**Hand-over after the visit: surveillance aircraft for remote posts**

The buyer is an integrator that equips border and pipeline posts, each for one end customer. It needs a fixed-wing unmanned surveillance aircraft with its ground launcher, because the posts have no runway and crewed patrols cost too much. It takes 24 sets a year and fits its own sensors to suit each post.

What they ask for:

- Take-off mass of 25 kg at most; their flying permit ends there.
- Day and thermal cameras that see all round, from 30° below the horizon to straight down.
- Room and mass for up to 3 kg of their own sensors in the nose. These may cost flying time.
- Six hours in the air with the standard cameras.
- Landing on rough ground beside the post, with nobody steering by hand.
- It travels in a van: no piece of the aircraft over 1.9 m, and the launcher's track in lengths under 1.3 m. The whole set weighs 150 kg at most.
- It stands in rain, in a yard where the post handles petrol for its generator.
- If somebody lets the air in too early, the aircraft must stay where it is.

Every post already has a compressor cabinet, which we must use. It has a 150 l receiver at 6 bar, a 2 inch hose, and 24 V at 3 A.

Money: a set should cost us no more than 45,000 dollars to make, and all tooling together no more than 20,000 dollars.

Our side: we are a sheet-metal and plastics shop. We can't lay up carbon or glass laminates, and our printers build no higher than 300 mm.

The designer's answer:

**What a post without a runway asks for**

At 25 kg the aircraft weighs 245 N. With an assumed lift-to-drag ratio of 10 at 25 m/s it needs 245 / 10 × 25 = 610 W. Six hours take 3.7 kWh, or 18 kg of battery at 200 Wh/kg, so it burns petrol. Three events size the structure: launch at 7.5 g, a 4 g pull-up, and the recovery shock, taken as 14 g.

**Decisions on the aircraft**

1. **Propeller behind, tail on two booms.** A nose propeller would stand in the cameras' view. Behind the pod, its 457 mm disc blocks a central tail boom, so two booms 980 mm apart carry an inverted V-tail. The price is that the booms flex.

2. **Wing of 0.90 m², 3.48 m span.** At 22 m/s the lift coefficient is 245 / (296 × 0.90) = 0.92. A wing of 0.7 m² would need 1.18, too near the stall for a launch.

3. **Formed skins on a slotted skeleton.** Laminates are out, and an injection tool for a 1.43 m panel would break the tooling budget. The wing skins are 1 mm ABS, vacuum-formed and routed. Plywood ribs and webs are laser-cut and slot together without jigs. Spar caps and the ribs at the hard points are 7075. Poured polyurethane foam supports the skins against buckling as far out as the ailerons; beyond that the ribs do.

4. **Wings that slide off.** An 800 mm joiner tube, 25.4 × 2.4 mm, runs through the pod. At 4 g a panel lifts about 450 N at 0.66 m, so 300 N·m / 913 mm³ = 330 MPa. The panel's own weight relieves this somewhat, but 6061, which yields at about 275 MPa, would keep no safe margin. The tube is 7075. A tongue with one M5 screw locks each panel.

5. **Parachute and two airbags.** A belly landing needs a clear strip and a good approach. A 12 m² canopy at an assumed drag coefficient of 0.8 brings 25 kg down at about 6.5 m/s. Two risers hang the pod from its nose and aft frames, so that it lands on both bags. The shock pulls with 25 × 9.81 × 14 = 3.4 kN, or 1.7 kN a riser lug if shared evenly. The centre of gravity lies nearer the rear lug, which may take about 2.5 kN. On the aft frame's 6 mm of plywood alone its two M5 screws would press with 2,500 / (2 × 5 × 6) = 42 MPa, which leaves little in hand, and 25 kg could fall on the post. So a bonded plate of 1.52 mm 6061 lies between lug and frame. It takes 2,500 / (2 × 5 × 1.52) = 164 MPa, well under its yield, and its 36 cm² of glue carry 0.7 MPa.

6. **Fuel amidships, payload forward.** The 5 l tank lies close to the centre of gravity. Two steel trim weights, 0.62 kg together, sit in the nose and come out as sensors go in.

7. **Printed nose in two pieces.** Nose and tip measure 308 mm together, over the printer's height. The fairing is 280 mm long and the tip is bonded on.

**Decisions on the launcher**

8. **A run of 4.78 m.** Reaching 22 m/s takes 22² / (2 × 4.78) = 51 m/s². A run of 3.85 m, one rail section less, would take 63 m/s² and with it all the force that the cabinet's air gives. A 2 m run would take 12 g, on every bracket in the aircraft.

9. **Cylinder under the rail, rope 1:1.** The piston's bore is 80.1 mm: 5,039 mm² × 0.6 MPa = 3.0 kN. Aircraft, carriage, rope and piston, about 41.5 kg, need 2.2 kN with the slope. A 2:1 tackle would halve the stroke but needs a 113 mm bore and a travelling sheave. The rail is long enough for the full stroke anyway.

10. **Six sections.** Each rail section keeps its own length of drawn tube as barrel. Couplings with O-rings join the lengths, and lead-ins of 15° keep the rings from being cut. This avoids buying a special 5 m cylinder and meets the packing limit.

11. **An aluminium structure.** Rail tubes and barrel weigh 38 kg in 6061. In steel they would add 72 kg and take the set past 150 kg.

12. **A fixed cradle.** Forks push on four studs under the wing. The propeller leaves between the posts, about 36 mm clear of the seats, so no arm has to swing away in time. Two spring plungers hold 80 N each against 100 N of engine thrust.

13. **Buffer.** It absorbs 4.0 kJ from carriage and piston and 0.8 kJ from the air over 275 mm, a mean of 17.5 kN. It is rated at 8 kJ.

14. **Hold-back hook.** It holds the carriage if the air comes early: 3 kN gives about 75 MPa in its 9.5 mm stainless arm. The valve's coil is fed only through a relay that the hook's end switch pulls, and a pin locks the hook while the crew is near.

**Drives against their loads**

- Propeller: 3.3 N·m at 7,000 rpm is 2.4 kW, direct on the crankshaft and its own bearings.
- Ruddervator at 30 m/s, hinge coefficient 0.3: 0.04 m² × 0.077 m × 551 Pa × 0.3 = 0.5 N·m. The servo gives 0.7 rated and 2.2 peak through equal 28 mm arms. The ailerons need less.
- Hook: about 1 N·m of friction under engine thrust, against 12 N·m.
- Carriage: the launch tips it back with 1.1 kN·m. The rear rollers on the rail and the front ones under it, 338 mm apart, take 1.6 kN each.

**Bought**

Engine, generator, propeller, servos, gimbal motors, cameras, avionics, battery, parachute, airbags, blowers, valve, seals, rope, buffer, rollers and wheels.

**Leads and hoses**

- The main loom follows the pod's left wall. Wing leads part at blind-mate plugs in the roots, tail leads again at the booms' front ends.
- The nose slides off on slack in the probes' hose and lead, which part at couplings.
- The valve's lead is drawn out of its conduit before the rail is split.

**Making**

- Vacuum-form and rout the skins; laser-cut plywood and aluminium plate; varnish the pod's plywood against rain and fuel.
- Weld each rail section's saddles on one mandrel, then bond in its barrel.
- Print the fairings, winglets and tail fittings.
- Paint the ABS skins and the ASA prints with two-part polyurethane, over cut edges and inner faces too, but not where glue or foam has to hold.

**Assembly and service**

1. Build the rail sections; put axle, foot and carriage on the first.
2. Join the sections with greased O-rings; add trestle, sheave, buffer and hook.
3. Bond the riser plate on the aft frame, then frames, tray and sides of the pod. Strap the tank to its floor and screw that in from below.
4. Add the belly with its airbags, then parachute, engine and nose.
5. Close the wings, pour their cores, and slide them on. Fit tail and propeller.
6. Slide the aircraft back into the cradle and set the plungers.

For service, the tank drops out once the belly is off, and the nose comes off on four screws.

**Check against the brief**

Three changes required below before release are not yet in the model: the nose section with the sensor deck, the rain seals, and paint on the control surfaces' ribs.

- 25 kg: not shown until weighed. Dry 20.6 kg plus 3.7 kg of fuel is an estimated 24.3 kg; any excess must come off the structure.
- Camera view: met. The tilt reaches straight down. At 30° below the horizon the line of sight falls 79 × tan 30° = 46 mm by the opening's rim, and the belly lies at most 25 mm below the tilt axis.
- 3 kg of sensors: the mass is met on estimate, but with the trim weights out only about 2 kg of fuel is left. The room is missed: battery, turret and antenna fill most of the nose, and there are no mounts yet. Before release the nose needs a further printed section with a sensor deck; its length and balance are to be worked out, and its mass comes off the fuel. With 3 kg at the turret the centre of gravity moves about 65 mm forward, and 3 × 100 / 23 = 13 mm more for each 100 mm that the deck lies ahead of it, so the trim is to be tested.
- Six hours: to be tested. The tank allows 0.6 kg/h. If the engine burns more, a thriftier one is needed: the mass limit leaves only 0.7 kg for more fuel.
- Rough landing: to be tested. Nobody steers: the autopilot releases the parachute. The camera ball hangs 30 mm below the belly and relies on the front airbag. A propeller that stops upright reaches 130 mm below the belly and may break. The height that the loaded bags keep is to be worked out before release; if it is less, the propeller needs a brake that parks it level.
- Packing: met. A wing panel with its tongue is 1.70 m; the longest track section is 1.17 m, with axle and foot taken off the first and the buffer off the last. The welded trestle is over 1.5 m wide and is the awkward load.
- 150 kg: estimated at about 132 kg, without rope, leads and fuel; to be weighed.
- Cabinet: not shown to stay within 3 A. The rated 68 W at 24 V are 2.8 A without the interlock relay, and the hook actuator's starting current is to be tested; if it is too high, the actuator needs a current limiter. One shot draws 24 l, too fast for the air to warm up again, so the receiver sags to about 4.7 bar. Mean force is then about 2.7 kN. Over 4.78 m of run 22 m/s takes 41.5 × (51 + 1.5) = 2.2 kN, which leaves 0.5 kN for friction and losses in hose and valve; launch speed to be tested. Five sections would need the whole 2.7 kN and leave nothing. If the measured losses ask for more than 0.5 kN, the rail needs a further section; a wider bore would start the aircraft above the 7.5 g it is sized for.
- Early air: met by hook and interlock, with 75 MPa in the hook against a yield of about 205 MPa.
- Rain and petrol: to be tested. Rain can enter at the hatch's seams and the centre cover's open holes, which need seals and plugs. Petrol attacks ABS and the ASA of the printed fairings, so both rely on their paint, a two-part polyurethane; if scratched samples of either under load still craze in petrol, that plastic has to change. The control surfaces' ABS ribs are still bare and need painting too.
- Cost and tooling: not costed. Both must be, at 24 sets a year, against 45,000 and 20,000 dollars before release. Formed skins, laser-cut frames and the sectional barrel serve them.
- Known weakness: flexing booms bring the neutral point forward at speed. About an eighth of the chord should remain as margin; to be tested. If less does, the booms need a thicker wall.

design.py (build123d, millimetres) builds the pieces and their assembly, and ends with product, the parts list, where each made piece names the folder of its shop programs. Its other words: bodies: what moves as one, the first standing still; joins: how the copies of a body hold; joints: a tree, each at 0 in the pose drawn; stops: copies that meet at the end of a range; loops: pins that close a linkage; couples: gears, screws, belts and cables; followers: pushed along until they touch; cables: drawn only; order: each copy with the way it comes from, and how far; show: about six seconds of the product at work; yearly: how many are made in a year; spec: the ratings, loads, sizes and flows of such a product; drives: what moves each axis; tools: tool points with their payload; balances: it walks, flies, swims or balances. Part 1 of 6:

FILE: design.py
"""Twin-boom surveillance UAV of 25 kg, in the cradle of its pneumatic catapult."""

import math
from bisect import bisect
from functools import cache

from build123d import *


# ---------------------------------------------------------------- frames
AIR = Pos(147, 0, 821) * Rot(0, -10.5, 0)  # aircraft: x forward from the root's trailing edge, z up from the booms
RAIL_PITCH = 9
RAIL = Pos(0, 0, 258) * Rot(0, -RAIL_PITCH, 0)  # launcher: x along the rail, z up from its running face
ACROSS, ALONG = Plane.YZ.location, Plane.XZ.location  # a plate that stands across, or along, the flight path
FORE, AFT, LEFT, RIGHT, DOWN = Rot(0, 90, 0), Rot(0, -90, 0), Rot(-90, 0, 0), Rot(90, 0, 0), Rot(180, 0, 0)
LOW = (Align.CENTER, Align.CENTER, Align.MIN)
HIGH = (Align.CENTER, Align.CENTER, Align.MAX)
BOND, PAINT = 0.1, 0.03  # glue line, and coat under a screw's head
PLY_THIN, PLY, PLY_THICK = 3, 4, 6
SLOT, SMALL_SCREW = PLY + 0.3, 3.2

# ---------------------------------------------------------------- wing
ROOT_Y, TIP_Y = 100, 1530
ROOT_CHORD, TIP_CHORD, TIP_SWEEP = 350, 230, 70
INCIDENCE = 4
FLOOR = 20  # inside of the flat lower skin
SKIN = 1.0
FLAT = math.tan(math.radians(INCIDENCE))
# Two cubic curves a side, from trailing to leading edge, in chords
UPPER = [(0, 0), (0.24, 0.06), (0.45, 0.106), (0.65, 0.106), (0.86, 0.106), (1, 0.045), (1, 0)]
LOWER = [(0, 0), (0.26, 0.26 * FLAT), (0.52, 0.52 * FLAT), (0.78, 0.78 * FLAT), (0.9, 0.9 * FLAT), (1, 0.04), (1, 0)]
PANEL_GAP = 0.4
WINGLET = [(0, 0, 0, 230), (14, 3, 0, 220), (105, 59, 1, 143), (202, 118, 2, 72), (208, 122, 10, 54)]  # out, up, sweep, chord
WINGLET_WALL, WINGLET_DOWELS = 1.5, [(190, 34), (262, 36)]
LAUNCH_Y, BOOM_Y = 287, 490
HARD_X, HARD_PITCH, HARD_L, HARD_W, HARD_H, TENON_L, TENON_H, TENON_Z, RIB_T = (90, 218), 54, 70, 15.88, 13, 3, 6, 7.5, 2.28
RIB_OFF = HARD_L / 2 + BOND + RIB_T / 2
RIB_Y = {"launch": LAUNCH_Y - RIB_OFF, "outer launch": LAUNCH_Y + RIB_OFF, "boom": BOOM_Y - RIB_OFF, "outer boom": BOOM_Y + RIB_OFF, "mid": 800, "aileron": 1100}
FORMER_Y = (650, 950, 1375)  # light ribs that keep the skins from buckling
POUR_HOLES, WEB_HOLE, POUR_D = [(118, 31), (282, 41)], (590, 42), 12  # the foam's way through ribs and spar
SPAR_X, SPAR_ROOT, SPAR_TIP, CAP_T, CAP_ROOT, CAP_TIP = 236, 53, 34.9, 1.9, 16, 8
SPAR_FROM, SPAR_TO, SPAR_LAP = ROOT_Y + PANEL_GAP + PLY_THICK, TIP_Y - PLY_THICK, 35
JOINER_D, JOINER_WALL, JOINER_L, SLEEVE_D, SLEEVE_WALL, SLEEVE_L = 25.4, 2.4, 800, 28.575, 1.4, 430
JOINER_X, JOINER_Z = SPAR_X + PLY_THIN / 2 + BOND + SLEEVE_D / 2, 45
LOCK_X, LOCK_Y, TONGUE_Z, TONGUE_W, TONGUE_T, TONGUE_TO, BRIDGE_T = 150, 55, 42, 20, 6.35, LAUNCH_Y + 42, 6.35
LOOM_X, LOOM_Z, LOOM_D, LOOM_PLUG_L, RIB_BUSH_D, RIB_BUSH_L = 186, 38, 14, 12, 17, 7  # cable way through the ribs
UNDERSIDE = FLOOR - SKIN
STUD_D, STUD_NECK, STUD_FLANGE, STUD_WAIST, STUD_H = 22, 11, 4, 7, 24
HANGER_T, HANGER_R, HANGER_FLANGE, HANGER_BORE = 15.88, 18.5, 6, 28.8
BOOM_D, BOOM_WALL, BOOM_FROM, BOOM_TO = 28.575, 1.1, -1040, 240
BOOM_PIN, BOOM_LOOM_X, BOOM_LOOM_OFF, BOOM_LOOM_D, BOOM_CAP_R, BOOM_CAP_L, BOOM_CAP_LEAD = 4.2, 192, 14.5, 9, 18, 54, 37
TAIL_SCREW_X = (-1154, -1000)

# ---------------------------------------------------------------- control surfaces
AILERON_X, AILERON_FROM, AILERON_TO, AILERON_WEDGE = 138, 1104, 1529, 0.147
AILERON_LINK, COVE, COVE_CORNER, COVE_SPAR_X = 118, 6.5, 3.5, 156
FLAP_TRAVEL, FLAP_SKIN, FLAP_RIB, HINGE_PIN = 25, 0.8, 6, 4
ARM, LINK, ARM_T, HORN_T, BALL_W, SOCKET_L = 28, 68, 3, 5, 7, 19
SERVO_L, SERVO_W, SERVO_BELOW, SERVO_ABOVE, SERVO_OFF, SERVO_HOLES, SERVO_LUG, SERVO_ARM = 35.5, 15, 24, 8.5, 9.25, 43, 2.5, 14.5
HATCH_X, HATCH_Y, HATCH_L, HATCH_W, HATCH_LAP = 198, 1212, 54, 84, 9  # servo hatch

# ---------------------------------------------------------------- tail
TAIL_X, TAIL_SLOPE = -1168, 31  # hinge line
TAIL_SPAN = BOOM_Y / math.cos(math.radians(TAIL_SLOPE))
TAIL_FROM, TAIL_TO, TAIL_PLUG = 17, 539, 12
TAIL_MID = (TAIL_FROM + TAIL_TO) / 2
TAIL_CHORD, RUDDER_CHORD, RUDDER_R, TAIL_COVE = 201, 77, 8.7, 4.5
TAIL_HALF = [(0, 0), (0.25, 0.035), (0.5, 0.06), (0.7, 0.06), (0.9, 0.06), (1, 0.03), (1, 0)]
TAIL_SPARS, TAIL_SPAR_D, TAIL_SPAR_WALL, TAIL_SPAR_L, TAIL_RIB_OFF = (18, 106), 9.525, 0.9, 544, 140
RECESS_X, RECESS_L, RECESS_W = 60, 66, 78

# ---------------------------------------------------------------- pod
# Rows: x, half width, belly, crown, width and height of the chine, width and height of the shoulder
TAIL_CONE = [(-299, 70, -165, -14, 44, 54, 52, 44), (-200, 86, -180, 2, 38, 50, 58, 36), (-100, 96, -190, 15, 33, 47, 63, 24), (0, 100, -195, 28, 29, 45, 66, 10)]
CABIN = [TAIL_CONE[-1], (80, 100, -195, 51, 29, 45, 66, 8), (160, 100, -195, 70, 29, 45, 66, 8), (240, 100, -195, 81, 29, 45, 66, 9),
         (310, 100, -195, 85, 29, 45, 66, 26), (390, 100, -195, 86, 29, 45, 66, 52), (560, 100, -195, 80, 29, 45, 66, 62), (750, 100, -195, 60, 29, 45, 66, 72)]
NOSE = [CABIN[-1], (826, 97, -191, 47, 45, 65, 74, 80), (893, 88, -179, 32, 58, 80, 75, 82), (958, 71, -157, 10, 58, 75, 65, 73),
        (1005, 51, -132, -14, 46, 55, 48, 54), (1030, 37, -116, -31, 35, 41, 35, 41)]
NOSE_CAP = [NOSE[-1], (1041, 29, -106, -40, 27.5, 32, 27.5, 32), (1050, 20, -96, -50, 19, 22, 19, 22), (1056, 11, -86, -60, 10, 12, 10, 12), (1058, 5, -79, -67, 4, 5, 4, 5)]
POD_HALF, BELLY, POD_END = CABIN[0][1], CABIN[0][2], CABIN[-1][0]
POD_WALL, PRINT_WALL, NOSE_WALL = 1.4, 2, 1.5
SEAM_Y, SEAM_GAP, COVER_TO, LID_FROM, LID_TO = 70, 0.6, 391.6, 394, 748.8
HANDLE = 0.445  # of the curves at chine and shoulder
COWL_SEAM = (-2, -58)  # height of the engine fairing's seam, front and rear
FRAME_X = {"aft": 0, "mid": 384, "nose": POD_END - PLY_THICK}  # aft faces
FIREWALL_X, SHIELD_T = -275, 0.38
SIDE_PLATE_Y, SIDE_PLATE_Z, SIDE_TAB = POD_HALF - POD_WALL - BOND - PLY / 2, -30, (-24, 2)
STRINGER_Y, KEEL_Y, KEEL_Z = 38, 42.5, -125
TANK_FLOOR_Z, TRAY_Z, CHUTE_FLOOR_Z, DECK_Z = -123, -114, -42, -67  # upper faces
FLOOR_TAB_Y, FLOOR_TAB_W, TRAY_HALF, TRAY_T, CHUTE_HALF = 58, 24, SIDE_PLATE_Y - PLY / 2 - BOND, 1.52, 67
BAY_SIDE_FOOT, BAY_SIDE_TOP, BAY_SIDE_TAB, LONGERON, LONGERON_WALL, LONGERON_FROM = -122, (30, -14), (-45, -31), 12.7, 1.6, 330
BELLY_T, BELLY_SCREW_Y, BELLY_RAIL, BELLY_VENTS, DRAIN_X = 1.5, 65.4, (324, 14), (420, 468), -12
LOOM_SLOT = (82, -78, 14, 56)  # y, z, width and height of the cable way in the frames
NUT, NUT_PLATE = 12.7, (9, 12.7, 4.76)  # nut block and nut plate
COVER_SCREW_X, COWL_SIDE_Z, COWL_TOP_Y, NOSE_SCREW_Z, CHUTE_SCREW_Y = (22, 340), (-130, -50, -72), (24, 46), (-130, -40), 56
HUMP = [(238, 2, 74), (262, 8, 86), (290, 12, 99), (313, 13, 104), (335, 12, 96), (362, 9, 76), (388, 2, 52)]  # x, half width, crest
HUMP_Y, FUEL_DOT, ROOT_CAP, ROOT_CAP_D, ROOT_CAP_HOLE, COWL_STRIP = 86, (205, 16), (135, 83), 24, 16, (-218, -83, 12)
# The rear riser leaves the hatch, is taped along the pod's side, clear of the open hatch, and lifts out of a notch in the cover's edge
RISER_HOLE, RISER_HOLE_D, RISER_NOTCH, RISER_WAY = (9.5, -10), 21, (405, -67.5), 8

# ---------------------------------------------------------------- engine
CRANK_Z, ENGINE_X, PROP_X, PROP_R, PROP_HUB, PROP_ANGLE, PROP_PITCH = -97, -300, -406, 228.5, 16, -22, 254
ENGINE_BOLTS, ENGINE_PLATE_T, MOUNT_Y, MOUNT_Z, PROP_PCD, GENERATOR_PCD = 44, 4.76, 48, 38, 22, 40
MOUNT_L = FIREWALL_X - SHIELD_T - ENGINE_X - ENGINE_PLATE_T
CYLINDER_X, HEAD_Z, CASE_X, THROTTLE_X, THROTTLE_Y = -36, 112, -62, 50, 26
DUCT = [(-305, 30, -35, 20), (-270, 29, -24, 24), (-230, 29, -6, 39), (-195, 29, 7, 50), (-168, 29, 12, 52)]
DUCT_FROM, DUCT_WALL, DUCT_FLANGE = -296, 1.8, 40
SHROUD_FROM, SHROUD_L, SHROUD_W, SHROUD_H, SHROUD_WALL, SHROUD_R, SHROUD_OPENING, PLUG_HOLE = -397, 97, 60.325, 53.975, 1.6, 9, (62, 54, 10), 18
PICKUP_ANGLE, PICKUP_R, PICKUP_T, PICKUP_SCREW_X, MAGNET_AT = 25, 31, 4, (-56, -48), -32
DUCT_SCREWS, DUCT_WASHER, EXHAUST_Z, EXHAUST_SCREWS = 34, 3, 36, 28

# ---------------------------------------------------------------- fuel, recovery, payload
TANK_X, TANK_L, TANK_W, TANK_H, TANK_R, TANK_WALL, FILLER_X, FILLER_D = 238, 284, 134, 146, 18, 2.5, 75, 25
TANK_FLOOR_FROM, TANK_FLOOR_HALF, TANK_TAB_Y, LEDGE_TO, LEDGE_SCREWS, CHOCK_Y, CHOCK_L, CHOCK_H = 13.5, 69, 44, 28, [(20, 46), (20, -46)], 46, 36, 44
STRAP_X, STRAP_W, STRAP_T, VENT = (135, 345), 25, 1.2, (-40, -56)
LID_PIVOT, LID_ARM_Y, LID_ARM_T, LID_OPEN = (392.8, 88.6), 34.2, 3.04, 170
LEAF_T, LEAF_L, KNUCKLE_R, KNUCKLE_HALF, HINGE_DROP, HINGE_REACH = 0.8, 22, 2.5, 20, 8, 19
LATCH_Z, SAFETY_X, SAFETY_Z, ANTENNA = 12, 532, 58, (694, -24)
RISER_AT, RISER_BOLTS, RISER_T, RISER_EYE = {"aft": (-10, -8), "nose": (28, 0)}, 36, 6.35, 20
RISER_PLATE, RISER_PLATE_T = (72, 50), 1.52  # under the rear lug, which takes the greater pull
BAY_X, BAY_L, BAY_W, BAY_H, BAY_WALL = (102, 642), 171.2, 114, 62, 1.5
DOOR_T, DOOR_R, DOOR_Y, DOOR_GAP, PLUNGER_Y, PLUNGER_Z, PLUNGER_STROKE = 2, 4, 52, 0.6, -35, 14, 10
BLOWER_X, BLOWER_PCD, BLOWER_WAY, SOLENOID_X, SOLENOID_HOLES = -44, 64, 58, 114, 28
TURRET_X, TILT_Z, BALL_R, TURRET_OPENING = 865, -170, 55, 158
DAMPERS, DAMPER_L, TURRET_PLATE_T, PAN_H, PAN_PCD, TILT_PCD = (90, 104), 10, 2.28, 24, 30, 15
PAN_Z = DECK_Z - PLY - DAMPER_L - TURRET_PLATE_T
CHEEK_Y, YOKE_Y, YOKE_T, TILT_H, FACE_X, BALL_BACK, FACE_SCREW_Z = 46, 47, 6, 18, 31, -28, 37
DAY_Y, THERMAL_Y, GUSSET_Y = -17, 12.5, 62
BOARD_L, BOARD_W, BOARD_T, BOARD_CORNER, BOARD_HOLES, BOARD_X, SPACER_H = 110, 100, 1.6, 3, (100, 90), 460, 5
BOXES = {"Autopilot": (50, 44, 24), "Radio": (76, 46, 20), "Video processor": (54, 48, 26), "Satellite antenna": (36, 36, 14),
         "Ignition module": (58, 36, 24), "Generator regulator": (54, 56, 22), "Fuel pump": (44, 24, 26)}
BOX_AT = {"Autopilot": (552, -30, 90), "Radio": (580, 42, 0), "Video processor": (610, -28, 90), "Satellite antenna": (952, 0, 90),
          "Ignition module": (-117, 0, 0), "Generator regulator": (-39, 0, 0), "Fuel pump": (-186, -22, 0)}
BOX_EAR = 5
FAN_AT, FAN, FAN_H, FAN_HOLES = (690, 66), 40, 10, 32
BATTERY_X, BATTERY, STOP_W, STOP_H, STOP_TAB_Y, STOP_TAB_W = 856, (132, 74, 62), 56, 18, 20, 12
# Two trim weights put the dry centre of gravity at x 200, an eighth of the chord ahead of the neutral point that the flexing booms leave at 30 m/s.
# They come out as payload goes into the nose. Dry mass is 20.6 kg with them; fuel and payload share what is left to 25 kg
TRIM_X, TRIM_HALF, TRIM_T, TRIM_SCREWS = (932, 976), (62, 44), 9.53, [(944, 42), (944, -42)]
NOSE_LINES, NOSE_LINE_D, NOSE_LOOP = [(-62.5, -84), (-62.5, -100)], 10, (790, -105, 24)  # where hose and lead of the probes part, and their slack
PITOT_X, PITOT_Y, PITOT_Z, PROBE_X, PROBE_Z = 780, -114, -66, 826, -48
PITOT_FLANGE, PITOT_T, PITOT_SCREWS = (28, 36), 1.5, (20, 27)
SWITCH_X, MAIN_SWITCH_X, SWITCH_Z, SWITCH_HOLE, SAFETY_HOLE, ANTENNA_HOLE = 470, 660, -60, 6.2, 4, 6.5

# ---------------------------------------------------------------- launcher
RAIL_FROM, SECTION, SECTIONS, RAIL_H, RAIL_W, RAIL_WALL, RAIL_IN = 120, 935, 6, 50.8, 31.75, 4.76, 46
SADDLE_T, SADDLE_IN, SADDLE_TOP, SADDLE_FOOT, SADDLE_HALF, SADDLE_SCREW_Y = 12.7, 70, -18, -162, 56, 18
SADDLE_X = [RAIL_FROM + SECTION * k + x for k in range(SECTIONS) for x in (SADDLE_IN, SECTION / 2, SECTION - SADDLE_IN)]
JOINT_X = [RAIL_FROM + SECTION * k for k in range(1, SECTIONS)]
TIE_Y, TIE_Z, TIE_D, TIE_WALL, SPLICE_T, CHEEK_T, PIVOT_BORE = 42, -146, 19.05, 3.96, 4.76, 9.53, 12.5
SPIGOT_L, SPIGOT_H, SPIGOT_T, SPIGOT_SCREWS, SPIGOT_HOLE = 140, 41, 19.05, (20, 42), 10.2
BARREL_D, BARREL_WALL, BARREL_Z, BARREL_FROM, BARREL_GAP, BARREL_HEAD, PISTON_L, STROKE = 88.9, 4.4, -95, 315, 0.8, 160, 90, 4785
BARREL_BORE = BARREL_D - 2 * BARREL_WALL
BARREL_BOLTS = [(y, z) for y in (-22, 22) for z in (-22, 22)]
BARREL_BOND, COUPLING_D, COUPLING_BORE, COUPLING_L = 0.2, 101.6, 89.2, 100
CORD, GLAND_DEPTH, GLAND_W, COUPLING_RING, HEAD_RING = 3.5, 2.85, 4.15, (88, 25), (74, -12)  # O-rings: cord, groove, and each one's bore and place
LEAD_IN, LEAD_ANGLE, LEAD_ROUND = 5, 15, 1  # on each end of a barrel that passes an O-ring, to ISO 3601-2
HEAD_SPIGOT, CHAMBER_D, CHAMBER_L, ROPE_WAY, ROPE_SEAL, CAP_PLATE_T = 24, 40, 92, 10, (14, 7), 6.35
PISTON_D, PISTON_WEB, SEAL_ROOT, SEAL_W, SEAL_AT, TERMINAL_STUD, TERMINAL_L, TERMINAL_HOLE = 79.5, 28, 70, 7, 10, 45, 60, 10.2
CONDUIT_D, CONDUIT_WALL, CONDUIT_Y, CONDUIT_Z, CONDUIT_L, CONDUIT_SLEEVE = 19.05, 1.6, -73, -143, 933, (22.225, 1.4, 100)
CONDUIT_FROM, CONDUIT_TO = RAIL_FROM + (SECTION - CONDUIT_L) / 2, RAIL_FROM + SECTIONS * SECTION - (SECTION - CONDUIT_L) / 2
BAND_X = [x + d for x in JOINT_X for d in (-85, 85)] + [x + d for x in SADDLE_X[4::3] for d in (-55, 15)]
JUNCTION_HOLES, JUNCTION_Z = [(-59, -116), (-78, -120)], -116
# 6 bar on the piston give 3 kN: 25 kg of aircraft and 16.5 kg of carriage, rope and piston reach 22 m/s, where the port passes 110 l/s.
# The pressure is set to the aircraft's mass, and a test shot carries a dummy of that mass
PORT_X, PORT_D, PORT_FLAT, VALVE_BOLTS, VALVE_L, HOSE_D = 5587, 38, 38, (64, 30), 130, 66
SHEAVE_X, SHEAVE_R, SHEAVE_RIM, SHEAVE_W, SHEAVE_GROOVE, SHEAVE_BORE, ROPE_D = 5805, 54, 62, 24, 6.5, 36, 6
SHEAVE_BEARING, SHEAVE_SEAT, SHIM_T, BUSH_D, WELD_PLAY = (20, 42, 12), 41.92, 1, 19.8, 0.4  # bearings 6004; play a side between welded plates
SHEAVE_Z, ROPE_Z = BARREL_Z + SHEAVE_R, BARREL_Z + 2 * SHEAVE_R
KEEPER_D, KEEPER_WALL, KEEPER_GAP = 12.7, 2.1, 2
# The buffer stops carriage and piston, which the taut rope joins: 4 kJ of their own and 0.8 kJ from the air, at about 20 kN
BUFFER_X, BUFFER_T, BUFFER_Z, BUFFER_D, BUFFER_BOLTS, BUFFER_STROKE, BUFFER_ROD, BUFFER_NOSE = 5713, 19.05, 113, 82, 112, 275, 44, 40
BUFFER_FACE = BUFFER_X - BUFFER_T / 2
RUN = STROKE + BUFFER_STROKE  # the barrel is 48 longer than the piston's run
TYRE_D, TYRE_W, RIM_D, HUB_W, TRACK = 355, 100, 172, 70, 700
AXLE, AXLE_WALL, AXLE_L, AXLE_BOLT_Y, AXLE_SPACER, AXLE_SPACER_WALL, AXLE_SPACER_HOLE = 50.8, 3.18, 580, 22, 15.875, 2.4, 16
STUB_PLUG, STUB_BOLTS, STUB_HOLE, WHEEL_THREAD = 80, (20, 60), 8.5, 22
AXLE_X, AXLE_Z = ((RAIL.inverse() * Pos(0, 0, TYRE_D / 2)).position.X, (RAIL.inverse() * Pos(0, 0, TYRE_D / 2)).position.Z)
STAY_D, STAY_WALL, STAY_AT, STAY_PLATE_T, STAY_PLATE_Y = 12.7, 1.6, (-26, 56), 4.76, 285
FOOT_X, FOOT_PIVOT, FOOT_R, FOOT_T, FOOT_GAP = 10, 72, 160, 6.35, RAIL_IN + 1
LEG_D, LEG_WALL, LEG_TOP_Y, LEG_SADDLES, SHOE, SHOE_T = 38.1, 3.18, 58, (17, 15), (5913, 610), 9.53
POST_L, POST_LEAN, POST_TURN, LEG_TIE_DOWN, LEG_TIE_W = 235, 55, 55, 0.56, 26
LEG_COLLAR, LEG_COLLAR_UP = (44.45, 3, 40), 640
HOOK_X, HOOK_Z, HOOK_T, HOOK_OPEN, HOOK_SHAFT, ACTUATOR_BOLTS = 125, 54, 9.53, 40, 12, 32
HOOK_PIN, HOOK_PIN_AT = 6, (28, 14)  # locks the hook until the crew stands clear
# carriage and cradle
SIDE_Y, SIDE_T, SIDE_FROM, SIDE_TO, SIDE_TOP = 88.25, 19.05, 180, 592, 60
ROLLER_X, ROLLER_D, GUIDE_X, GUIDE_D, GUIDE_Z = (228, 566), 44, (272, 482), 38, -22
# Rollers under the rail take the 1.1 kN m with which the launch tips the carriage back: 1.6 kN each, 67 MPa under the tyre, at 9600 rpm
ROLLER_PLAY, ROLLER_OFF, ROLLER_W, ROLLER_STUD, LUG_W = 0.8, 10.75, 18, 37, 44
ROLLERS = [(x, z) for z in (ROLLER_D / 2, -RAIL_H - ROLLER_PLAY - ROLLER_D / 2) for x in ROLLER_X]
GUIDE_Y = SIDE_Y + SIDE_T / 2
REAR_BAR_X, REAR_BAR_T, REAR_BAR_Z, REAR_BAR_H, FLAG_SCREWS = 190, 19.05, 40, 38.1, (560, 580)
FRAME_AT, FRAME_T, FRAME_BOLT_Z, FRAME_FOOT = (70, 270), 15.88, (-496, -514), -526
CRADLE_IN = [(104, -426), (278, -305), (278, -135)]
CRADLE_OUT = [(306, -135), (306, -338), (116, -466)]
COVER_L, COVER_W, COVER_T, COVER_SCREWS = 215, 188, 3.04, 66
HEAD_BOLT_Z, PIVOT_X, PIVOT_Z, POST_T, SEAT_T = (-150, -180), (102, 238), -112, 12.7, 6.35
SEAT_TOP, SEAT_SCREW_X, FORK, FORK_W, FORK_JAW = UNDERSIDE - STUD_FLANGE, (125, 190), 16, 13.6, 17  # the forks leave the studs 1.3 a side
# A spring plunger ahead of each front stud holds 80 N or more against the engine's 100 N of thrust, and gives way when the carriage stops
DETENT_THREAD, DETENT_L, DETENT_D, DETENT_OUT, DETENT_STROKE, DETENT_AHEAD, DETENT_Z = 12, 26, 6, 5.45, 5.4, 9.4, -1
STRIKER_T, STRIKER_BOLTS = 19.05, [(y, z) for y in (-20, 20) for z in (-446, -490)]

# ---------------------------------------------------------------- standard parts
PITCH = {3: 0.5, 4: 0.7, 5: 0.8, 6: 1, 8: 1.25, 10: 1.5, 12: 1.75}
CLEAR = {3: 3.4, 4: 4.5, 5: 5.5, 6: 6.6, 8: 9, 10: 11, 12: 13.5}
PILOT, PILOT_CLEAR, INSERT = 1.7, 2.5, 4  # for tapping screws 2.2, and for M3 inserts
HEADS = {"ISO4762": {3: (5.5, 3, 2.5), 4: (7, 4, 3), 5: (8.5, 5, 4), 6: (10, 6, 5), 8: (13, 8, 6), 10: (16, 10, 8), 12: (18, 12, 10)},
         "ISO7380": {3: (5.7, 1.65, 2), 4: (7.6, 2.2, 2.5), 5: (9.5, 2.75, 3), 6: (10.5, 3.3, 4), 8: (14, 4.4, 5), 10: (17.5, 5.5, 6)},
         "TAPPING": {2.2: (4.2, 1.83, 1.5)}}
NUTS = {3: (5.5, 4), 4: (7, 5), 5: (8, 6.2), 6: (10, 7), 8: (13, 9.2), 10: (16, 11.4), 12: (18, 14.4)}


# ================================================================ tools of the drawing
def pair(place, flat="y"):
    """A place and its mirror image, the left one first, for a piece that is even about its own x, y or z."""
    plane = Plane(place)
    image = lambda v, sign=1: Vector(v.X, -v.Y, v.Z) * sign
    other = Plane(image(plane.origin), image(plane.x_dir, -1 if flat == "x" else 1), image(plane.z_dir, -1 if flat == "z" else 1)).location
    return [place, other] if plane.origin.Y >= 0 else [other, place]


def circle_of(diameter, count, start=0):
    turns = [math.radians(start + 360 * k / count) for k in range(count)]
    return [(diameter / 2 * math.cos(a), diameter / 2 * math.sin(a)) for a in turns]


def corners(length, width):
    return [(i * length / 2, j * width / 2) for i in (-1, 1) for j in (-1, 1)]


def both_sides(points):
    return [*points, *((-x, y) for x, y in reversed(points))]


def outline(points, radius=0, mode=Mode.ADD):
    """Draws a polygon, with one corner radius."""
    area = sum(a[0] * b[1] - a[1] * b[0] for a, b in zip(points, [*points[1:], points[0]]))
    face = Face(Wire.make_polygon(points if area > 0 else points[::-1]))
    add(face.fillet_2d(radius, face.vertices()) if radius else face, mode=mode)


def window(x, y, length, width, radius=0):
    with Locations((x, y)):
        if radius:
            RectangleRounded(length, width, radius, mode=Mode.SUBTRACT)
        else:
            Rectangle(length, width, mode=Mode.SUBTRACT)


def holes(points, diameter):
    with Locations(*points):
        Circle(diameter / 2, mode=Mode.SUBTRACT)


def bore(places, diameter, depth):
    """Holes that go in along each place's -z."""
    with Locations(*places):
        Cylinder(diameter / 2, depth, align=HIGH, mode=Mode.SUBTRACT)


def drilled(places, diameter, depth):
    """Blind holes that end in the drill's point."""
    bore(places, diameter, depth)
    with Locations(*(place * Pos(0, 0, -depth) for place in places)):
        Cone(0, diameter / 2, 0.3 * diameter, align=HIGH, mode=Mode.SUBTRACT)


def tapped(places, size, depth):
    """Blind threads, drilled three pitches deeper."""
    bore(places, size, depth)
    drilled(places, round(size - PITCH[size] + 0.01, 1), depth + 3 * PITCH[size])


def block(x0, x1, y0, y1, z0, z1, mode=Mode.ADD):
    with Locations(((x0 + x1) / 2, (y0 + y1) / 2, (z0 + z1) / 2)):
        Box(abs(x1 - x0), abs(y1 - y0), abs(z1 - z0), mode=mode)


def post(place, diameter, length, mode=Mode.ADD):
    with Locations(place):
        Cylinder(diameter / 2, length, align=LOW, mode=mode)


def turned(profile):
    """A piece revolved about z from (radius, z) points."""
    with BuildPart() as part:
        with BuildSketch(Plane.XZ):
            outline(profile)
        revolve(axis=Axis.Z)
    return part.part


def tube(diameter, wall, length):
    with BuildPart() as part:
        with BuildSketch():
            Circle(diameter / 2)
            Circle(diameter / 2 - wall, mode=Mode.SUBTRACT)
        extrude(amount=length)
    return part.part


def box_tube(width, height, wall, length):
    with BuildPart() as part:
        with BuildSketch():
            Rectangle(width, height)
            Rectangle(width - 2 * wall, height - 2 * wall, mode=Mode.SUBTRACT)
        extrude(amount=length)
    return part.part


def mirrored(piece, about=Plane.XZ):
    with BuildPart() as part:
        add(piece.mirror(about))
    return part.part


def row_at(rows, x):
    """The row at x, on curves that pass through the given rows and never overshoot them."""
    rates = [[(v - u) / (b[0] - a[0]) for u, v in zip(a, b)] for a, b in zip(rows, rows[1:])]
    slopes = [rates[0], *([2 * p * q / (p + q) if p * q > 0 else 0 for p, q in zip(a, b)] for a, b in zip(rates, rates[1:])), rates[-1]]
    k = min(max(bisect([row[0] for row in rows], x) - 1, 0), len(rows) - 2)
    h = rows[k + 1][0] - rows[k][0]
    t = (x - rows[k][0]) / h
    return [(1 + 2 * t) * (1 - t) ** 2 * a + t * (1 - t) ** 2 * h * p + t * t * (3 - 2 * t) * b + t * t * (t - 1) * h * q
            for a, b, p, q in zip(rows[k], rows[k + 1], slopes[k], slopes[k + 1])]


def steps(start, end, count):
    return [start + (end - start) * k / count for k in range(count + 1)]


def pod_ring(row, inset=0.0, z_inset=None):
    """One section of a body, in the XY plane: flat belly, sides and crown, joined by chine and shoulder."""
    z_inset = inset if z_inset is None else z_inset
    half, belly, crown = row[1] - inset, row[2] + z_inset, row[3] - z_inset
    edges, ends = [], []
    for sy, sz, z, (a, b) in ((1, 1, belly, row[4:6]), (1, -1, crown, row[6:8]), (-1, -1, crown, row[6:8]), (-1, 1, belly, row[4:6])):
        ry, rz = a - inset, b - z_inset
        middle = (HANDLE * 3 / 4 + 1 / 4) * a * b + math.hypot(b * inset, a * z_inset) - b * inset - a * z_inset  # keeps the wall even round a flat corner
        k = (8 * middle / (b * ry + a * rz) - 1) / 3 if inset < 3 else HANDLE
        points = [(sy * (half - ry), z), (sy * (half - k * ry), z), (sy * half, z + sz * k * rz), (sy * half, z + sz * rz)][::sy * sz]
        edges.append(Edge.make_bezier(*points))
        ends += [points[0], points[-1]]
    flats = [Edge.make_line(a, b) for a, b in zip(ends[1::2], [*ends[2::2], ends[0]])]
    return Wire([edge for two in zip(edges, flats) for edge in two])


def pod_body(rows, start, end, count, wall=0.0, ruled=False):
    """The body through rows, or with a wall the room inside it."""
    rings = []
    for x in steps(start, end, count):
        here, ahead = row_at(rows, x), row_at(rows, x + 0.1)
        lean = [min(math.hypot(1, (b - a) / 0.1), 2) for a, b in zip(here, ahead)]
        rings.append(Plane.YZ.offset(x) * pod_ring(here, wall * lean[1], wall * (1 if rows is CABIN else lean[3])))
    return Solid.make_loft(rings, ruled)


def crown(x, inset=0.0):
    return row_at(CABIN, x)[3] - inset


def on_crown(x, y, inset=0.0):
    """A place on the flat of the crown, with z square to it."""
    return Pos(x, y, crown(x, inset)) * Rot(0, -math.degrees(math.atan(crown(x + 0.5) - crown(x - 0.5))), 0)


def shoulder(x, y):
    """Height of the cabin's top, beside the flat of its crown."""
    _, half, _, top, _, _, a, b = row_at(CABIN, x)
    curve = Edge.make_bezier((half - a, top), (half - HANDLE * a, top), (half, top - HANDLE * b), (half, top - b))
    return curve.find_intersection_points(Axis((abs(y), 0, 0), (0, 1, 0)))[0].Y


def on_shoulder(x, y):
    along, across = (math.degrees(math.atan(shoulder(x + u, y + v) - shoulder(x - u, y - v))) for u, v in ((0.5, 0), (0, 0.5)))
    return Pos(x, y, shoulder(x, y)) * Rot(0, -along, 0) * Rot(across, 0, 0)


def profile(half, chord, offset=0.0):
    """Control points of one side of an aerofoil, moved outward by offset."""
    points = [Vector(a * chord, h * chord) for a, h in half]
    normals = [Vector(a.Y - b.Y, b.X - a.X).normalized() for a, b in zip(points, points[1:])]
    return [p + (m + n) * (offset / (1 + m.dot(n))) for p, m, n in zip(points, [normals[0], *normals], [*normals, normals[-1]])]


def curves(points):
    return [Edge.make_bezier(*points[:4]), Edge.make_bezier(*points[3:])]


def skin_foil(half, chord, wall):
    """The wire round the wall of one side of an aerofoil."""
    inner, outer, tail = profile(half, chord), profile(half, chord, wall), Vector(-wall, 0)
    lines = [(inner[-1], outer[-1]), (outer[0], tail), (tail, inner[0])]
    return Wire([*curves(inner), *curves(outer), *(Edge.make_line(a, b) for a, b in lines)])


def glue_line():
    """Trims a half shell back from the plane on which it meets the other."""
    split(bisect_by=Plane.XY.offset(0.8 * BOND))


def foil(upper, lower, chord, offset=0.0):
    """The wire round a whole aerofoil; one that is drawn inward is to be cut short of its trailing edge."""
    top, under = profile(upper, chord, offset), [Vector(p.X, -p.Y) for p in profile(lower, chord, offset)]
    if offset <= 0:
        top[0] = under[0] = Vector(-7 * offset, 0)
    return Wire([*curves(top), *curves(under[::-1]), *([Edge.make_line(under[0], top[0])] if offset > 0 else [])])


def span_plane(y, x=0.0):
    return Plane.XZ.offset(-y).location * Pos(x, 0)


# ================================================================ wing
def trailing(y):
    return TIP_SWEEP * (y - ROOT_Y) / (TIP_Y - ROOT_Y)


def chord_at(y):
    return ROOT_CHORD + (TIP_CHORD - ROOT_CHORD) * (y - ROOT_Y) / (TIP_Y - ROOT_Y)


def spar_depth(y):
    return SPAR_ROOT + (SPAR_TIP - SPAR_ROOT) * (y - ROOT_Y) / (TIP_Y - ROOT_Y)


def aileron_section(y):
    """Distance from the hinge to the trailing edge, and inner radius of the nose."""
    run = AILERON_X - trailing(y)
    return run * math.hypot(1, AILERON_WEDGE), run * AILERON_WEDGE


# The skins part on the chord plane, which holds both edges of the panel
CHORD_PLANE = Pos(0, 0, FLOOR) * Pos(0, ROOT_Y, 0) * Rot(0, -INCIDENCE, 0) * Rot(-math.degrees(TIP_SWEEP * FLAT / (TIP_Y - ROOT_Y)), 0, 0)
AILERON_DROOP = math.degrees(math.atan(AILERON_WEDGE))
HINGE = Pos(AILERON_X, AILERON_FROM, FLOOR + aileron_section(AILERON_FROM)[1]) * Rot(-math.degrees(AILERON_WEDGE * TIP_SWEEP / (TIP_Y - ROOT_Y)), 0, 0)
AILERON = HINGE * Rot(0, -AILERON_DROOP, 0)
AILERON_L = AILERON_TO - AILERON_FROM
WING_LINK = HINGE * Pos(0, AILERON_LINK, 0)
SERVO_RIB_Y = AILERON_FROM + AILERON_LINK - SERVO_ARM - PLY / 2
HATCH_SCREWS = [(HATCH_X + x, HATCH_Y + y) for x, y in corners(HATCH_L - 14, HATCH_W + HATCH_LAP)]
BOOM_LOOM = (BOOM_LOOM_X, BOOM_Y - BOOM_LOOM_OFF)
RIB_PLACES = list(zip([*RIB_Y.values(), SERVO_RIB_Y, *FORMER_Y], [*[RIB_T] * 4, PLY_THIN, PLY_THICK, PLY, *[PLY_THIN] * 3]))  # station and thickness
RIB_BUSHES = [Pos(LOOM_X, y, LOOM_Z) * LEFT for y, thickness in RIB_PLACES if thickness == RIB_T]
SKIN_BOLTS = [(x, y + s * HARD_PITCH / 2) for x in HARD_X for y in (LAUNCH_Y, BOOM_Y) for s in (-1, 1)]


def panel_loft(ring, start, end):
    """A ruled body between two span stations, in the chord plane's axes."""
    cosine = math.cos(math.radians(INCIDENCE))
    return Solid.make_loft([span_plane(y - ROOT_Y, trailing(y) * cosine) * ring(chord_at(y)) for y in (start, end)], ruled=True)


def on_chord_plane(x, y, z=FLOOR):
    return (CHORD_PLANE.inverse() * Pos(x, y, z)).position


AILERON_CUT = {"upper": on_chord_plane(AILERON_X + COVE + 1, AILERON_FROM - 1, FLOOR + 26), "lower": on_chord_plane(AILERON_X + COVE + 1, AILERON_FROM - 1)}
# Openings of the lower skin: x, y, length, width, corner radius
LOWER_OPENINGS = [(*tuple(on_chord_plane(x, y))[:2], *size) for (x, y), size in
                  [((HATCH_X, HATCH_Y), (HATCH_L, HATCH_W, 5)), (BOOM_LOOM, (BOOM_LOOM_D, BOOM_LOOM_D, BOOM_LOOM_D / 2)), *((at, (7, 7, 3.5)) for at in SKIN_BOLTS), *((at, (3, 3, 1.5)) for at in HATCH_SCREWS)]]


def opening(x, y, length, width, radius):
    with Locations((x, y)):
        Circle(radius) if length == width == 2 * radius else RectangleRounded(length, width, radius)


def wing_skin(half, cut, openings=()):
    """A skin with its hollow side down, as it comes off the tool."""
    with BuildPart() as part:
        add(panel_loft(lambda chord: skin_foil(half, chord, SKIN), ROOT_Y + PANEL_GAP, TIP_Y - PANEL_GAP))
        glue_line()
        with BuildSketch():
            opening(cut.X - 100, cut.Y + 250, 200, 500, COVE_CORNER)
            for size in openings:
                opening(*size)
        extrude(amount=60, both=True, mode=Mode.SUBTRACT)
    return part.part


@cache
def make_left_upper_skin():
    return wing_skin(UPPER, AILERON_CUT["upper"])


@cache
def make_right_upper_skin():
    return mirrored(make_left_upper_skin())


@cache
def make_right_lower_skin():
    return wing_skin(LOWER, AILERON_CUT["lower"], LOWER_OPENINGS)


@cache
def make_left_lower_skin():
    return mirrored(make_right_lower_skin())


def rib_outline(y, thickness, aft=None):
    """Draws the inside of the wing at a rib's outer face, ahead of aft."""
    y += thickness / 2
    add(Face(Pos(trailing(y), FLOOR) * Rot(0, 0, INCIDENCE) * foil(UPPER, LOWER, chord_at(y), -BOND)))
    window((aft or trailing(y) + 16) - 200, FLOOR, 400, 200)


def spar_notches(y):
    width = CAP_ROOT + (CAP_TIP - CAP_ROOT) * (y - SPAR_FROM) / (SPAR_TO - SPAR_FROM) + 0.3
    window(SPAR_X, FLOOR, width, 2 * (CAP_T + 2 * BOND))
    window(SPAR_X, FLOOR + spar_depth(y), width, 2 * (CAP_T + BOND))
    window(SPAR_X, FLOOR, PLY_THIN + 2 * BOND, 2 * SPAR_LAP * spar_depth(y) / SPAR_ROOT)


def carrying_rib(y, tongue):
    """Two of them hold each pair of hard points in closed windows, and pass the pull to spar, sleeve and both skins."""
    with BuildPart() as part:
        with BuildSketch():
            rib_outline(y, RIB_T)
            spar_notches(y)
            holes([(JOINER_X, JOINER_Z)], SLEEVE_D + 2 * BOND)
            window(SPAR_X + 4, JOINER_Z, 8, 11)
            holes([(LOOM_X, LOOM_Z)], LOOM_D)
            holes(POUR_HOLES, POUR_D)
            for x in HARD_X:
                window(x, FLOOR + BOND + TENON_Z, HARD_W + 2 * BOND, TENON_H + 2 * BOND)
            if tongue:
                window(LOCK_X, TONGUE_Z, TONGUE_W + 2 * BOND, TONGUE_T + 2 * BOND)
        extrude(amount=RIB_T / 2, both=True)
    return part.part


@cache
def make_launch_rib():
    return carrying_rib(RIB_Y["launch"], True)


@cache
def make_outer_launch_rib():
    return carrying_rib(RIB_Y["outer launch"], True)


@cache
def make_boom_rib():
    return carrying_rib(RIB_Y["boom"], False)


@cache
def make_outer_boom_rib():
    return carrying_rib(RIB_Y["outer boom"], False)


@cache
def make_root_rib():
    with BuildPart() as part:
        with BuildSketch():
            rib_outline(SPAR_FROM - PLY_THICK / 2, PLY_THICK)
            holes([(JOINER_X, JOINER_Z)], SLEEVE_D + 2 * BOND)
            holes([(LOOM_X, LOOM_Z)], LOOM_D)
            holes(POUR_HOLES, POUR_D)
            window(LOCK_X, TONGUE_Z, TONGUE_W + 2 * BOND, TONGUE_T + 2 * BOND)
        extrude(amount=PLY_THICK / 2, both=True)
    return part.part


@cache
def make_mid_rib():
    with BuildPart() as part:
        with BuildSketch():
            rib_outline(RIB_Y["mid"], PLY_THIN)
            spar_notches(RIB_Y["mid"])
            window(LOOM_X - 10, LOOM_Z - 1, 80, 18, 8)
            holes(POUR_HOLES, POUR_D)
        extrude(amount=PLY_THIN / 2, both=True)
    return part.part


def former(y, length, aft=None):
    with BuildPart() as part:
        with BuildSketch():
            rib_outline(y, PLY_THIN, aft)
            spar_notches(y)
            window(SPAR_X - 20 - length / 2, LOOM_Z - 2, length, 14, 6)
            if y < RIB_Y["aileron"]:
                holes(POUR_HOLES, POUR_D)
        extrude(amount=PLY_THIN / 2, both=True)
    return part.part


@cache
def make_inner_former():
    return former(FORMER_Y[0], 84)


@cache
def make_middle_former():
    return former(FORMER_Y[1], 64)


@cache
def make_outer_former():
    return former(FORMER_Y[2], 44, COVE_SPAR_X + PLY_THIN / 2 + BOND)


@cache
def make_aileron_rib():
    with BuildPart() as part:
        with BuildSketch():
            rib_outline(RIB_Y["aileron"], PLY_THICK)
            spar_notches(RIB_Y["aileron"])
            window(LOOM_X + 6, LOOM_Z - 1, 50, 16, 7)
            holes([(AILERON_X, HINGE.position.Z)], HINGE_PIN + BOND)
        extrude(amount=PLY_THICK / 2, both=True)
    return part.part


def servo_seat(x, y, way=1):
    """Cuts the opening and the screw holes for a servo whose output is at x, y."""
    window(x - way * SERVO_OFF, y, SERVO_L + 0.4, SERVO_W + 0.4)
    holes([(x - way * SERVO_OFF + s * SERVO_HOLES / 2, y) for s in (-1, 1)], SMALL_SCREW)


@cache
def make_servo_rib():
    with BuildPart() as part:
        with BuildSketch():
            rib_outline(SERVO_RIB_Y, PLY, COVE_SPAR_X + PLY_THIN / 2 + BOND)
            spar_notches(SERVO_RIB_Y)
            servo_seat(AILERON_X + LINK, (WING_LINK * Pos(0, -SERVO_ARM, 0)).position.Z)
        extrude(amount=PLY / 2, both=True)
    return part.part


@cache
def make_tip_rib():
    with BuildPart() as part:
        with BuildSketch():
            rib_outline(TIP_Y - PLY_THICK / 2, PLY_THICK, COVE_SPAR_X - PLY_THIN / 2)
            holes(WINGLET_DOWELS, 6 + BOND)
        extrude(amount=PLY_THICK / 2, both=True)
    return part.part


@cache
def make_spar_web():
    foot = FLOOR + CAP_T + 2 * BOND
    top = lambda y: FLOOR + spar_depth(y) - CAP_T - BOND
    with BuildPart() as part:
        with BuildSketch():
            outline([(SPAR_FROM, foot), (SPAR_TO, foot), (SPAR_TO, top(SPAR_TO)), (SPAR_FROM, top(SPAR_FROM))])
            holes([WEB_HOLE], POUR_D)
            for y, width in RIB_PLACES:
                window(y, FLOOR + SPAR_LAP * spar_depth(y) / SPAR_ROOT + 20 - BOND, width + 2 * BOND, 40)
        extrude(amount=PLY_THIN / 2, both=True)
    return part.part


@cache
def make_spar_cap():
    with BuildPart() as part:
        with BuildSketch():
            outline(both_sides([(CAP_ROOT / 2, 0.2), (CAP_TIP / 2, SPAR_TO - SPAR_FROM - 0.2)]))
        extrude(amount=CAP_T / 2, both=True)
    return part.part


@cache
def make_cove_spar():
    start, inner_depth, outer_depth = RIB_Y["aileron"] + PLY_THICK / 2, 30.1, 24.5
    with BuildPart() as part:
        with BuildSketch():
            outline([(start, FLOOR + BOND), (SPAR_TO, FLOOR + BOND), (SPAR_TO, FLOOR + outer_depth), (start, FLOOR + inner_depth)])
        extrude(amount=PLY_THIN / 2, both=True)
    return part.part


@cache
def make_wing_sleeve():
    return tube(SLEEVE_D, SLEEVE_WALL, SLEEVE_L)


@cache
def make_sleeve_plug():
    """Keeps the joiner in the middle."""
    with BuildPart() as part:
        Cylinder(SLEEVE_D / 2 - SLEEVE_WALL - BOND, PLY_THICK, align=LOW)
    return part.part


@cache
def make_centre_sleeve():
    return tube(SLEEVE_D, SLEEVE_WALL, 2 * SIDE_PLATE_Y + PLY - 0.4)


@cache
def make_joiner():
    return tube(JOINER_D, JOINER_WALL, JOINER_L)


@cache
def make_wing_tongue():
    start, end = LOCK_Y - 12, TONGUE_TO
    with BuildPart() as part:
        with BuildSketch():
            outline(both_sides([(TONGUE_W / 2 - 4, start), (TONGUE_W / 2, start + 8), (TONGUE_W / 2, end)]), 1.5)
            holes([(0, LOCK_Y)], 5)
        extrude(amount=TONGUE_T / 2, both=True)
    return part.part


@cache
def make_wing_plug():
    """Mates as the wing, or a boom, slides home."""
    return turned([(0, -8), (4, -8), (4.5, -7), (4.5, 0), (LOOM_D / 2 - BOND, 0), (LOOM_D / 2 - BOND, LOOM_PLUG_L), (0, LOOM_PLUG_L)])


@cache
def make_wing_socket():
    return turned([(0, -LOOM_PLUG_L), (LOOM_D / 2 - BOND, -LOOM_PLUG_L), (LOOM_D / 2 - BOND, 0), (5.4, 0), (4.6, -1), (4.6, -9), (0, -9)])


@cache
def make_rib_bush():
    """Keeps a metal rib's edge off the leads"""
    r, face, end = LOOM_D / 2 + 0.2, RIB_T / 2, RIB_BUSH_L / 2
    return turned([(r - 2, -end), (r - 0.6, -end), (r, -face), (r, face), (RIB_BUSH_D / 2, face), (RIB_BUSH_D / 2, end), (r - 2, end)])


@cache
def make_hard_point():
    with BuildPart() as part:
        with BuildSketch():
            with Locations((0, HARD_H / 2)):
                Rectangle(HARD_L, HARD_H)
            with Locations((0, TENON_Z)):
                Rectangle(HARD_L + 2 * TENON_L, TENON_H)
        extrude(amount=HARD_W / 2, both=True)
        bore([Pos(s * HARD_PITCH / 2, HARD_H, 0) * LEFT for s in (-1, 1)], 6, HARD_H)
    return part.part

@cache
def make_left_wing_core():
    """Foams up in the closed wing, round paper tubes for the leads, and bonds both skins and their seams; the skins can't buckle on it"""
    start, end, half = SPAR_FROM + BOND, RIB_Y["aileron"] - PLY_THICK / 2 - BOND, CAP_ROOT / 2 + 2 * BOND
    with BuildPart() as part:
        add(CHORD_PLANE * panel_loft(lambda chord: foil(UPPER, LOWER, chord, -BOND), ROOT_Y, TIP_Y))
        with BuildSketch():
            outline([(trailing(start) + 16, start), (400, start), (400, end), (trailing(end) + 16, end)])
        extrude(amount=100, mode=Mode.INTERSECT)
        for y, thickness in RIB_PLACES:
            if y < end:
                with BuildSketch(span_plane(y)):
                    Rectangle(800, 200)
                    holes(POUR_HOLES, POUR_D - 4 * BOND)
                extrude(amount=thickness / 2 + BOND, both=True, mode=Mode.SUBTRACT)
        with BuildSketch(Plane.YZ.offset(SPAR_X)):  # the spar's web
            Rectangle(2 * TIP_Y, 200)
            holes([WEB_HOLE], POUR_D - 4 * BOND)
        extrude(amount=PLY_THIN / 2 + BOND, both=True, mode=Mode.SUBTRACT)
        with BuildSketch(Plane.YZ.offset(SPAR_X)):  # its caps
            under_cap = lambda y: (y, FLOOR + spar_depth(y) - CAP_T - BOND)
            outline([under_cap(ROOT_Y), under_cap(TIP_Y), (TIP_Y, 100), (ROOT_Y, 100)])
            Rectangle(2 * TIP_Y, 2 * (FLOOR + CAP_T + 2 * BOND))
        extrude(amount=half, both=True, mode=Mode.SUBTRACT)
        with BuildSketch(span_plane(ROOT_Y)):  # the sleeve
            with Locations((JOINER_X, JOINER_Z)):
                Circle(SLEEVE_D / 2 + BOND)
            with Locations((SPAR_X + 4, JOINER_Z)):
                Rectangle(8, 14)
        extrude(amount=-SLEEVE_L - 1 - BOND, mode=Mode.SUBTRACT)
        with Locations((LOCK_X, 0, TONGUE_Z)):
            Box(TONGUE_W + 2 * BOND, 2 * (TONGUE_TO + BOND), TONGUE_T + 2 * BOND, mode=Mode.SUBTRACT)
        with Locations(*((x, y, FLOOR) for x in HARD_X for y in (LAUNCH_Y, BOOM_Y))):
            Box(HARD_W + 2 * BOND, HARD_L + 2 * (TENON_L + BOND), 2 * (HARD_H + 2 * BOND), mode=Mode.SUBTRACT)
        bore([Pos(LOOM_X, TIP_Y, LOOM_Z) * LEFT], LOOM_D, TIP_Y)
        bore([at * Pos(0, 0, RIB_BUSH_L / 2 + BOND) for at in RIB_BUSHES], RIB_BUSH_D + 2 * BOND, RIB_BUSH_L + 2 * BOND)
        bore([Pos(*BOOM_LOOM, LOOM_Z + 2)], BOOM_LOOM_D, LOOM_Z)
    return part.part


@cache
def make_right_wing_core():
    return mirrored(make_left_wing_core())


@cache
def make_launch_stud():
    r, neck, foot = STUD_D / 2, STUD_NECK / 2, STUD_FLANGE + STUD_WAIST
    return turned([(CLEAR[6] / 2, 0), (r - 0.5, 0), (r, 0.5), (r, STUD_FLANGE), (neck, STUD_FLANGE), (neck, foot), (r, foot), (r, STUD_H), (CLEAR[6] / 2, STUD_H)])


@cache
def make_boom_hanger():
    half, under = HARD_L / 2, UNDERSIDE - HANGER_FLANGE
    with BuildPart() as part:
        with BuildSketch() as shape:
            outline(both_sides([(HANGER_R, -HANGER_R), (HANGER_R, under), (half, under), (half, UNDERSIDE)]))
            fillet(shape.vertices().group_by(Axis.Y)[0], 12)
            fillet([v for v in shape.vertices() if abs(v.Y - under) < 0.01 and abs(v.X) < half - 1], 3.4)
            Circle(HANGER_BORE / 2, mode=Mode.SUBTRACT)
            holes([(-BOOM_LOOM_OFF, BOOM_LOOM_OFF)], CLEAR[4])  # for the tail servo's lead in its sleeve
        extrude(amount=HANGER_T / 2, both=True)
        bore([Pos(s * HARD_PITCH / 2, UNDERSIDE, 0) * LEFT for s in (-1, 1)], CLEAR[6], HANGER_FLANGE)
        bore([Pos(HANGER_R, 0, 0) * FORE], BOOM_PIN, 2 * HANGER_R)
    return part.part


@cache
def make_boom():
    with BuildPart() as part:
        add(tube(BOOM_D, BOOM_WALL, BOOM_TO - BOOM_FROM))
        bore([Pos(0, BOOM_D / 2, HARD_X[1] - BOOM_FROM) * LEFT], BOOM_PIN, BOOM_D)
        bore([Pos(BOOM_D / 2, 0, TAIL_SCREW_X[1] - BOOM_FROM) * FORE], PILOT_CLEAR, 5)
    return part.part


BOOM_CAP_X = HARD_X[1] + HANGER_T / 2 + BOND


@cache
def make_boom_cap():
    """Stays on the wing's front hanger, with the socket that the boom's plug slides into."""
    r, mouth, seat = BOOM_CAP_R, BOOM_D / 2 + 0.3, BOOM_TO + PANEL_GAP - BOOM_CAP_X
    with BuildPart() as part:
        add(turned([(mouth + 0.5, 0), (r, 0), (r, BOOM_CAP_L / 2), (r - 3, BOOM_CAP_L - 12), (6, BOOM_CAP_L), (0, BOOM_CAP_L), (0, BOOM_CAP_L - 10),
                    (LOOM_D / 2, BOOM_CAP_L - 10), (LOOM_D / 2, seat), (mouth, seat), (mouth, 0.5)]))
        bore([Pos(r, 0, BOOM_CAP_LEAD) * FORE], 5, r)
    return part.part


@cache
def make_boom_bung():
    return tube(BOOM_D - 2 * (BOOM_WALL + BOND), BOOM_D / 2 - BOOM_WALL - BOND - LOOM_D / 2, PLY_THICK)


@cache
def make_servo_hatch():
    with BuildPart() as part:
        with BuildSketch():
            RectangleRounded(HATCH_L + 8, HATCH_W + 2 * HATCH_LAP, 5)
            holes([(x - HATCH_X, y - HATCH_Y) for x, y in HATCH_SCREWS], PILOT_CLEAR)
            window(AILERON_X + LINK - HATCH_X, AILERON_FROM + AILERON_LINK - ARM_T / 2 - HATCH_Y, 30, 7, 2)
        extrude(amount=SKIN / 2, both=True)
    return part.part


@cache
def make_hatch_strip():
    with BuildPart() as part:
        with BuildSketch():
            RectangleRounded(HATCH_L, 14, 2)
            holes([(x - HATCH_X, 0) for x, _ in HATCH_SCREWS[::2]], PILOT)
        extrude(amount=PLY_THICK / 2, both=True)
    return part.part


def winglet_body(offset, rows):
    rings = []
    for out, up, sweep, chord in rows:
        stretch = 1 if out < 5 else 1.15  # the canted blade is cut upright
        upper, lower = ([(a, h * stretch * (0.7 if out > 100 else 1)) for a, h in half] for half in (UPPER, LOWER))
        rings.append(span_plane(out, TIP_SWEEP + sweep) * Pos(0, FLOOR + up) * Rot(0, 0, INCIDENCE) * foil(upper, lower, chord, offset))
    return Solid.make_loft(rings, ruled=True)


@cache
def make_left_winglet():
    pin = (HINGE * Pos(0, AILERON_L, 0)).position
    with BuildPart() as part:
        add(winglet_body(SKIN, WINGLET))
        room = winglet_body(SKIN - WINGLET_WALL, [(16, 4.2, 4, 212), (105, 59, 4, 138), (196, 114.3, 6, 71)])
        add(room.split(Plane.YZ.offset(TIP_SWEEP + 28)), mode=Mode.SUBTRACT)
        with BuildSketch(Plane.XZ):
            with Locations((226, 38)):
                SlotOverall(50, 16)
        extrude(amount=-18, mode=Mode.SUBTRACT)
        bore([Pos(x, 0, z) * RIGHT for x, z in WINGLET_DOWELS], 6.2, 13)
        bore([Pos(pin.X, 0, pin.Z) * RIGHT], HINGE_PIN + 0.2, 10.5)
    return part.part


@cache
def make_right_winglet():
    return mirrored(make_left_winglet())


# ================================================================ control surfaces and their drives
def flap_side(chord, radius, offset):
    """Edges of one side of a round-nosed wedge about its hinge, and their two ends."""
    lean = math.asin(radius / chord)
    out = Vector(-math.sin(lean), math.cos(lean))
    r, tail = radius + offset, Vector(-chord, 0) + out * offset
    return [Edge.make_three_point_arc((r, 0), (r * math.sqrt(0.5), r * math.sqrt(0.5)), out * r), Edge.make_line(out * r, tail)], Vector(r, 0), tail


def flap_wall(chord, radius):
    (inner, a, b), (outer, c, d), tail = flap_side(chord, radius, 0), flap_side(chord, radius, FLAP_SKIN), Vector(-chord - 0.75 * FLAP_SKIN, 0)
    return Wire([*inner, *outer, Edge.make_line(a, c), Edge.make_line(d, tail), Edge.make_line(tail, b)])


def flap_rib(chord, radius):
    """Closes a control surface and is its hinge bush."""
    r = radius - BOND
    with BuildPart() as part:
        with BuildSketch():
            edges, nose, tail = flap_side(chord * r / radius, r, 0)
            add(Face(Wire([*edges, *(edge.mirror(Plane.XZ) for edge in edges)])))
            window(-chord, 0, 30, 20)
            Circle((HINGE_PIN + 0.3) / 2, mode=Mode.SUBTRACT)
        extrude(amount=FLAP_RIB / 2, both=True)
    return part.part


@cache
def make_aileron_skin_a():
    """Upper on the left, lower on the right."""
    with BuildPart() as part:
        loft([Face(span_plane(y - AILERON_FROM) * flap_wall(*aileron_section(y))) for y in (AILERON_FROM, AILERON_TO)], ruled=True)
        glue_line()
    return part.part


@cache
def make_aileron_skin_b():
    return mirrored(make_aileron_skin_a())


@cache
def make_aileron_inner_rib():
    return flap_rib(*aileron_section(AILERON_FROM + FLAP_RIB))


@cache
def make_aileron_horn_rib():
    return flap_rib(*aileron_section(AILERON_FROM + AILERON_LINK))


@cache
def make_aileron_outer_rib():
    return flap_rib(*aileron_section(AILERON_TO))


@cache
def make_ruddervator_skin():
    with BuildPart() as part:
        extrude(Face(span_plane(0) * flap_wall(RUDDER_CHORD, RUDDER_R)), amount=(TAIL_TO - TAIL_FROM) / 2 - 1, both=True)
        glue_line()
    return part.part


@cache
def make_ruddervator_rib():
    return flap_rib(RUDDER_CHORD, RUDDER_R)


def horn(radius, slope):
    """Its foot is bonded to the flank that lies radius below the hinge and rises aft by slope."""
    foot = Rot(0, 0, -slope) * Pos(0, -radius - BOND)
    on_foot = lambda x, y: tuple((foot * Pos(x, y)).position)[:2]
    with BuildPart() as part:
        with BuildSketch():
            outline([on_foot(-36, -1), on_foot(-9, -1), (3.6, -ARM + 3), (-2, -ARM - 4.3)])
            with Locations((0, -ARM)):
                Circle(5)
            holes([(0, -ARM)], 4)
        extrude(amount=HORN_T / 2, both=True)
        with Locations(foot * Pos(-23, -1)):
            Box(34, 2, 18)
    return part.part


@cache
def make_aileron_horn():
    return horn(aileron_section(AILERON_FROM + AILERON_LINK - 12)[1] + FLAP_SKIN, 0)


@cache
def make_ruddervator_horn():
    return horn(RUDDER_R + FLAP_SKIN, math.degrees(math.asin(RUDDER_R / RUDDER_CHORD)))
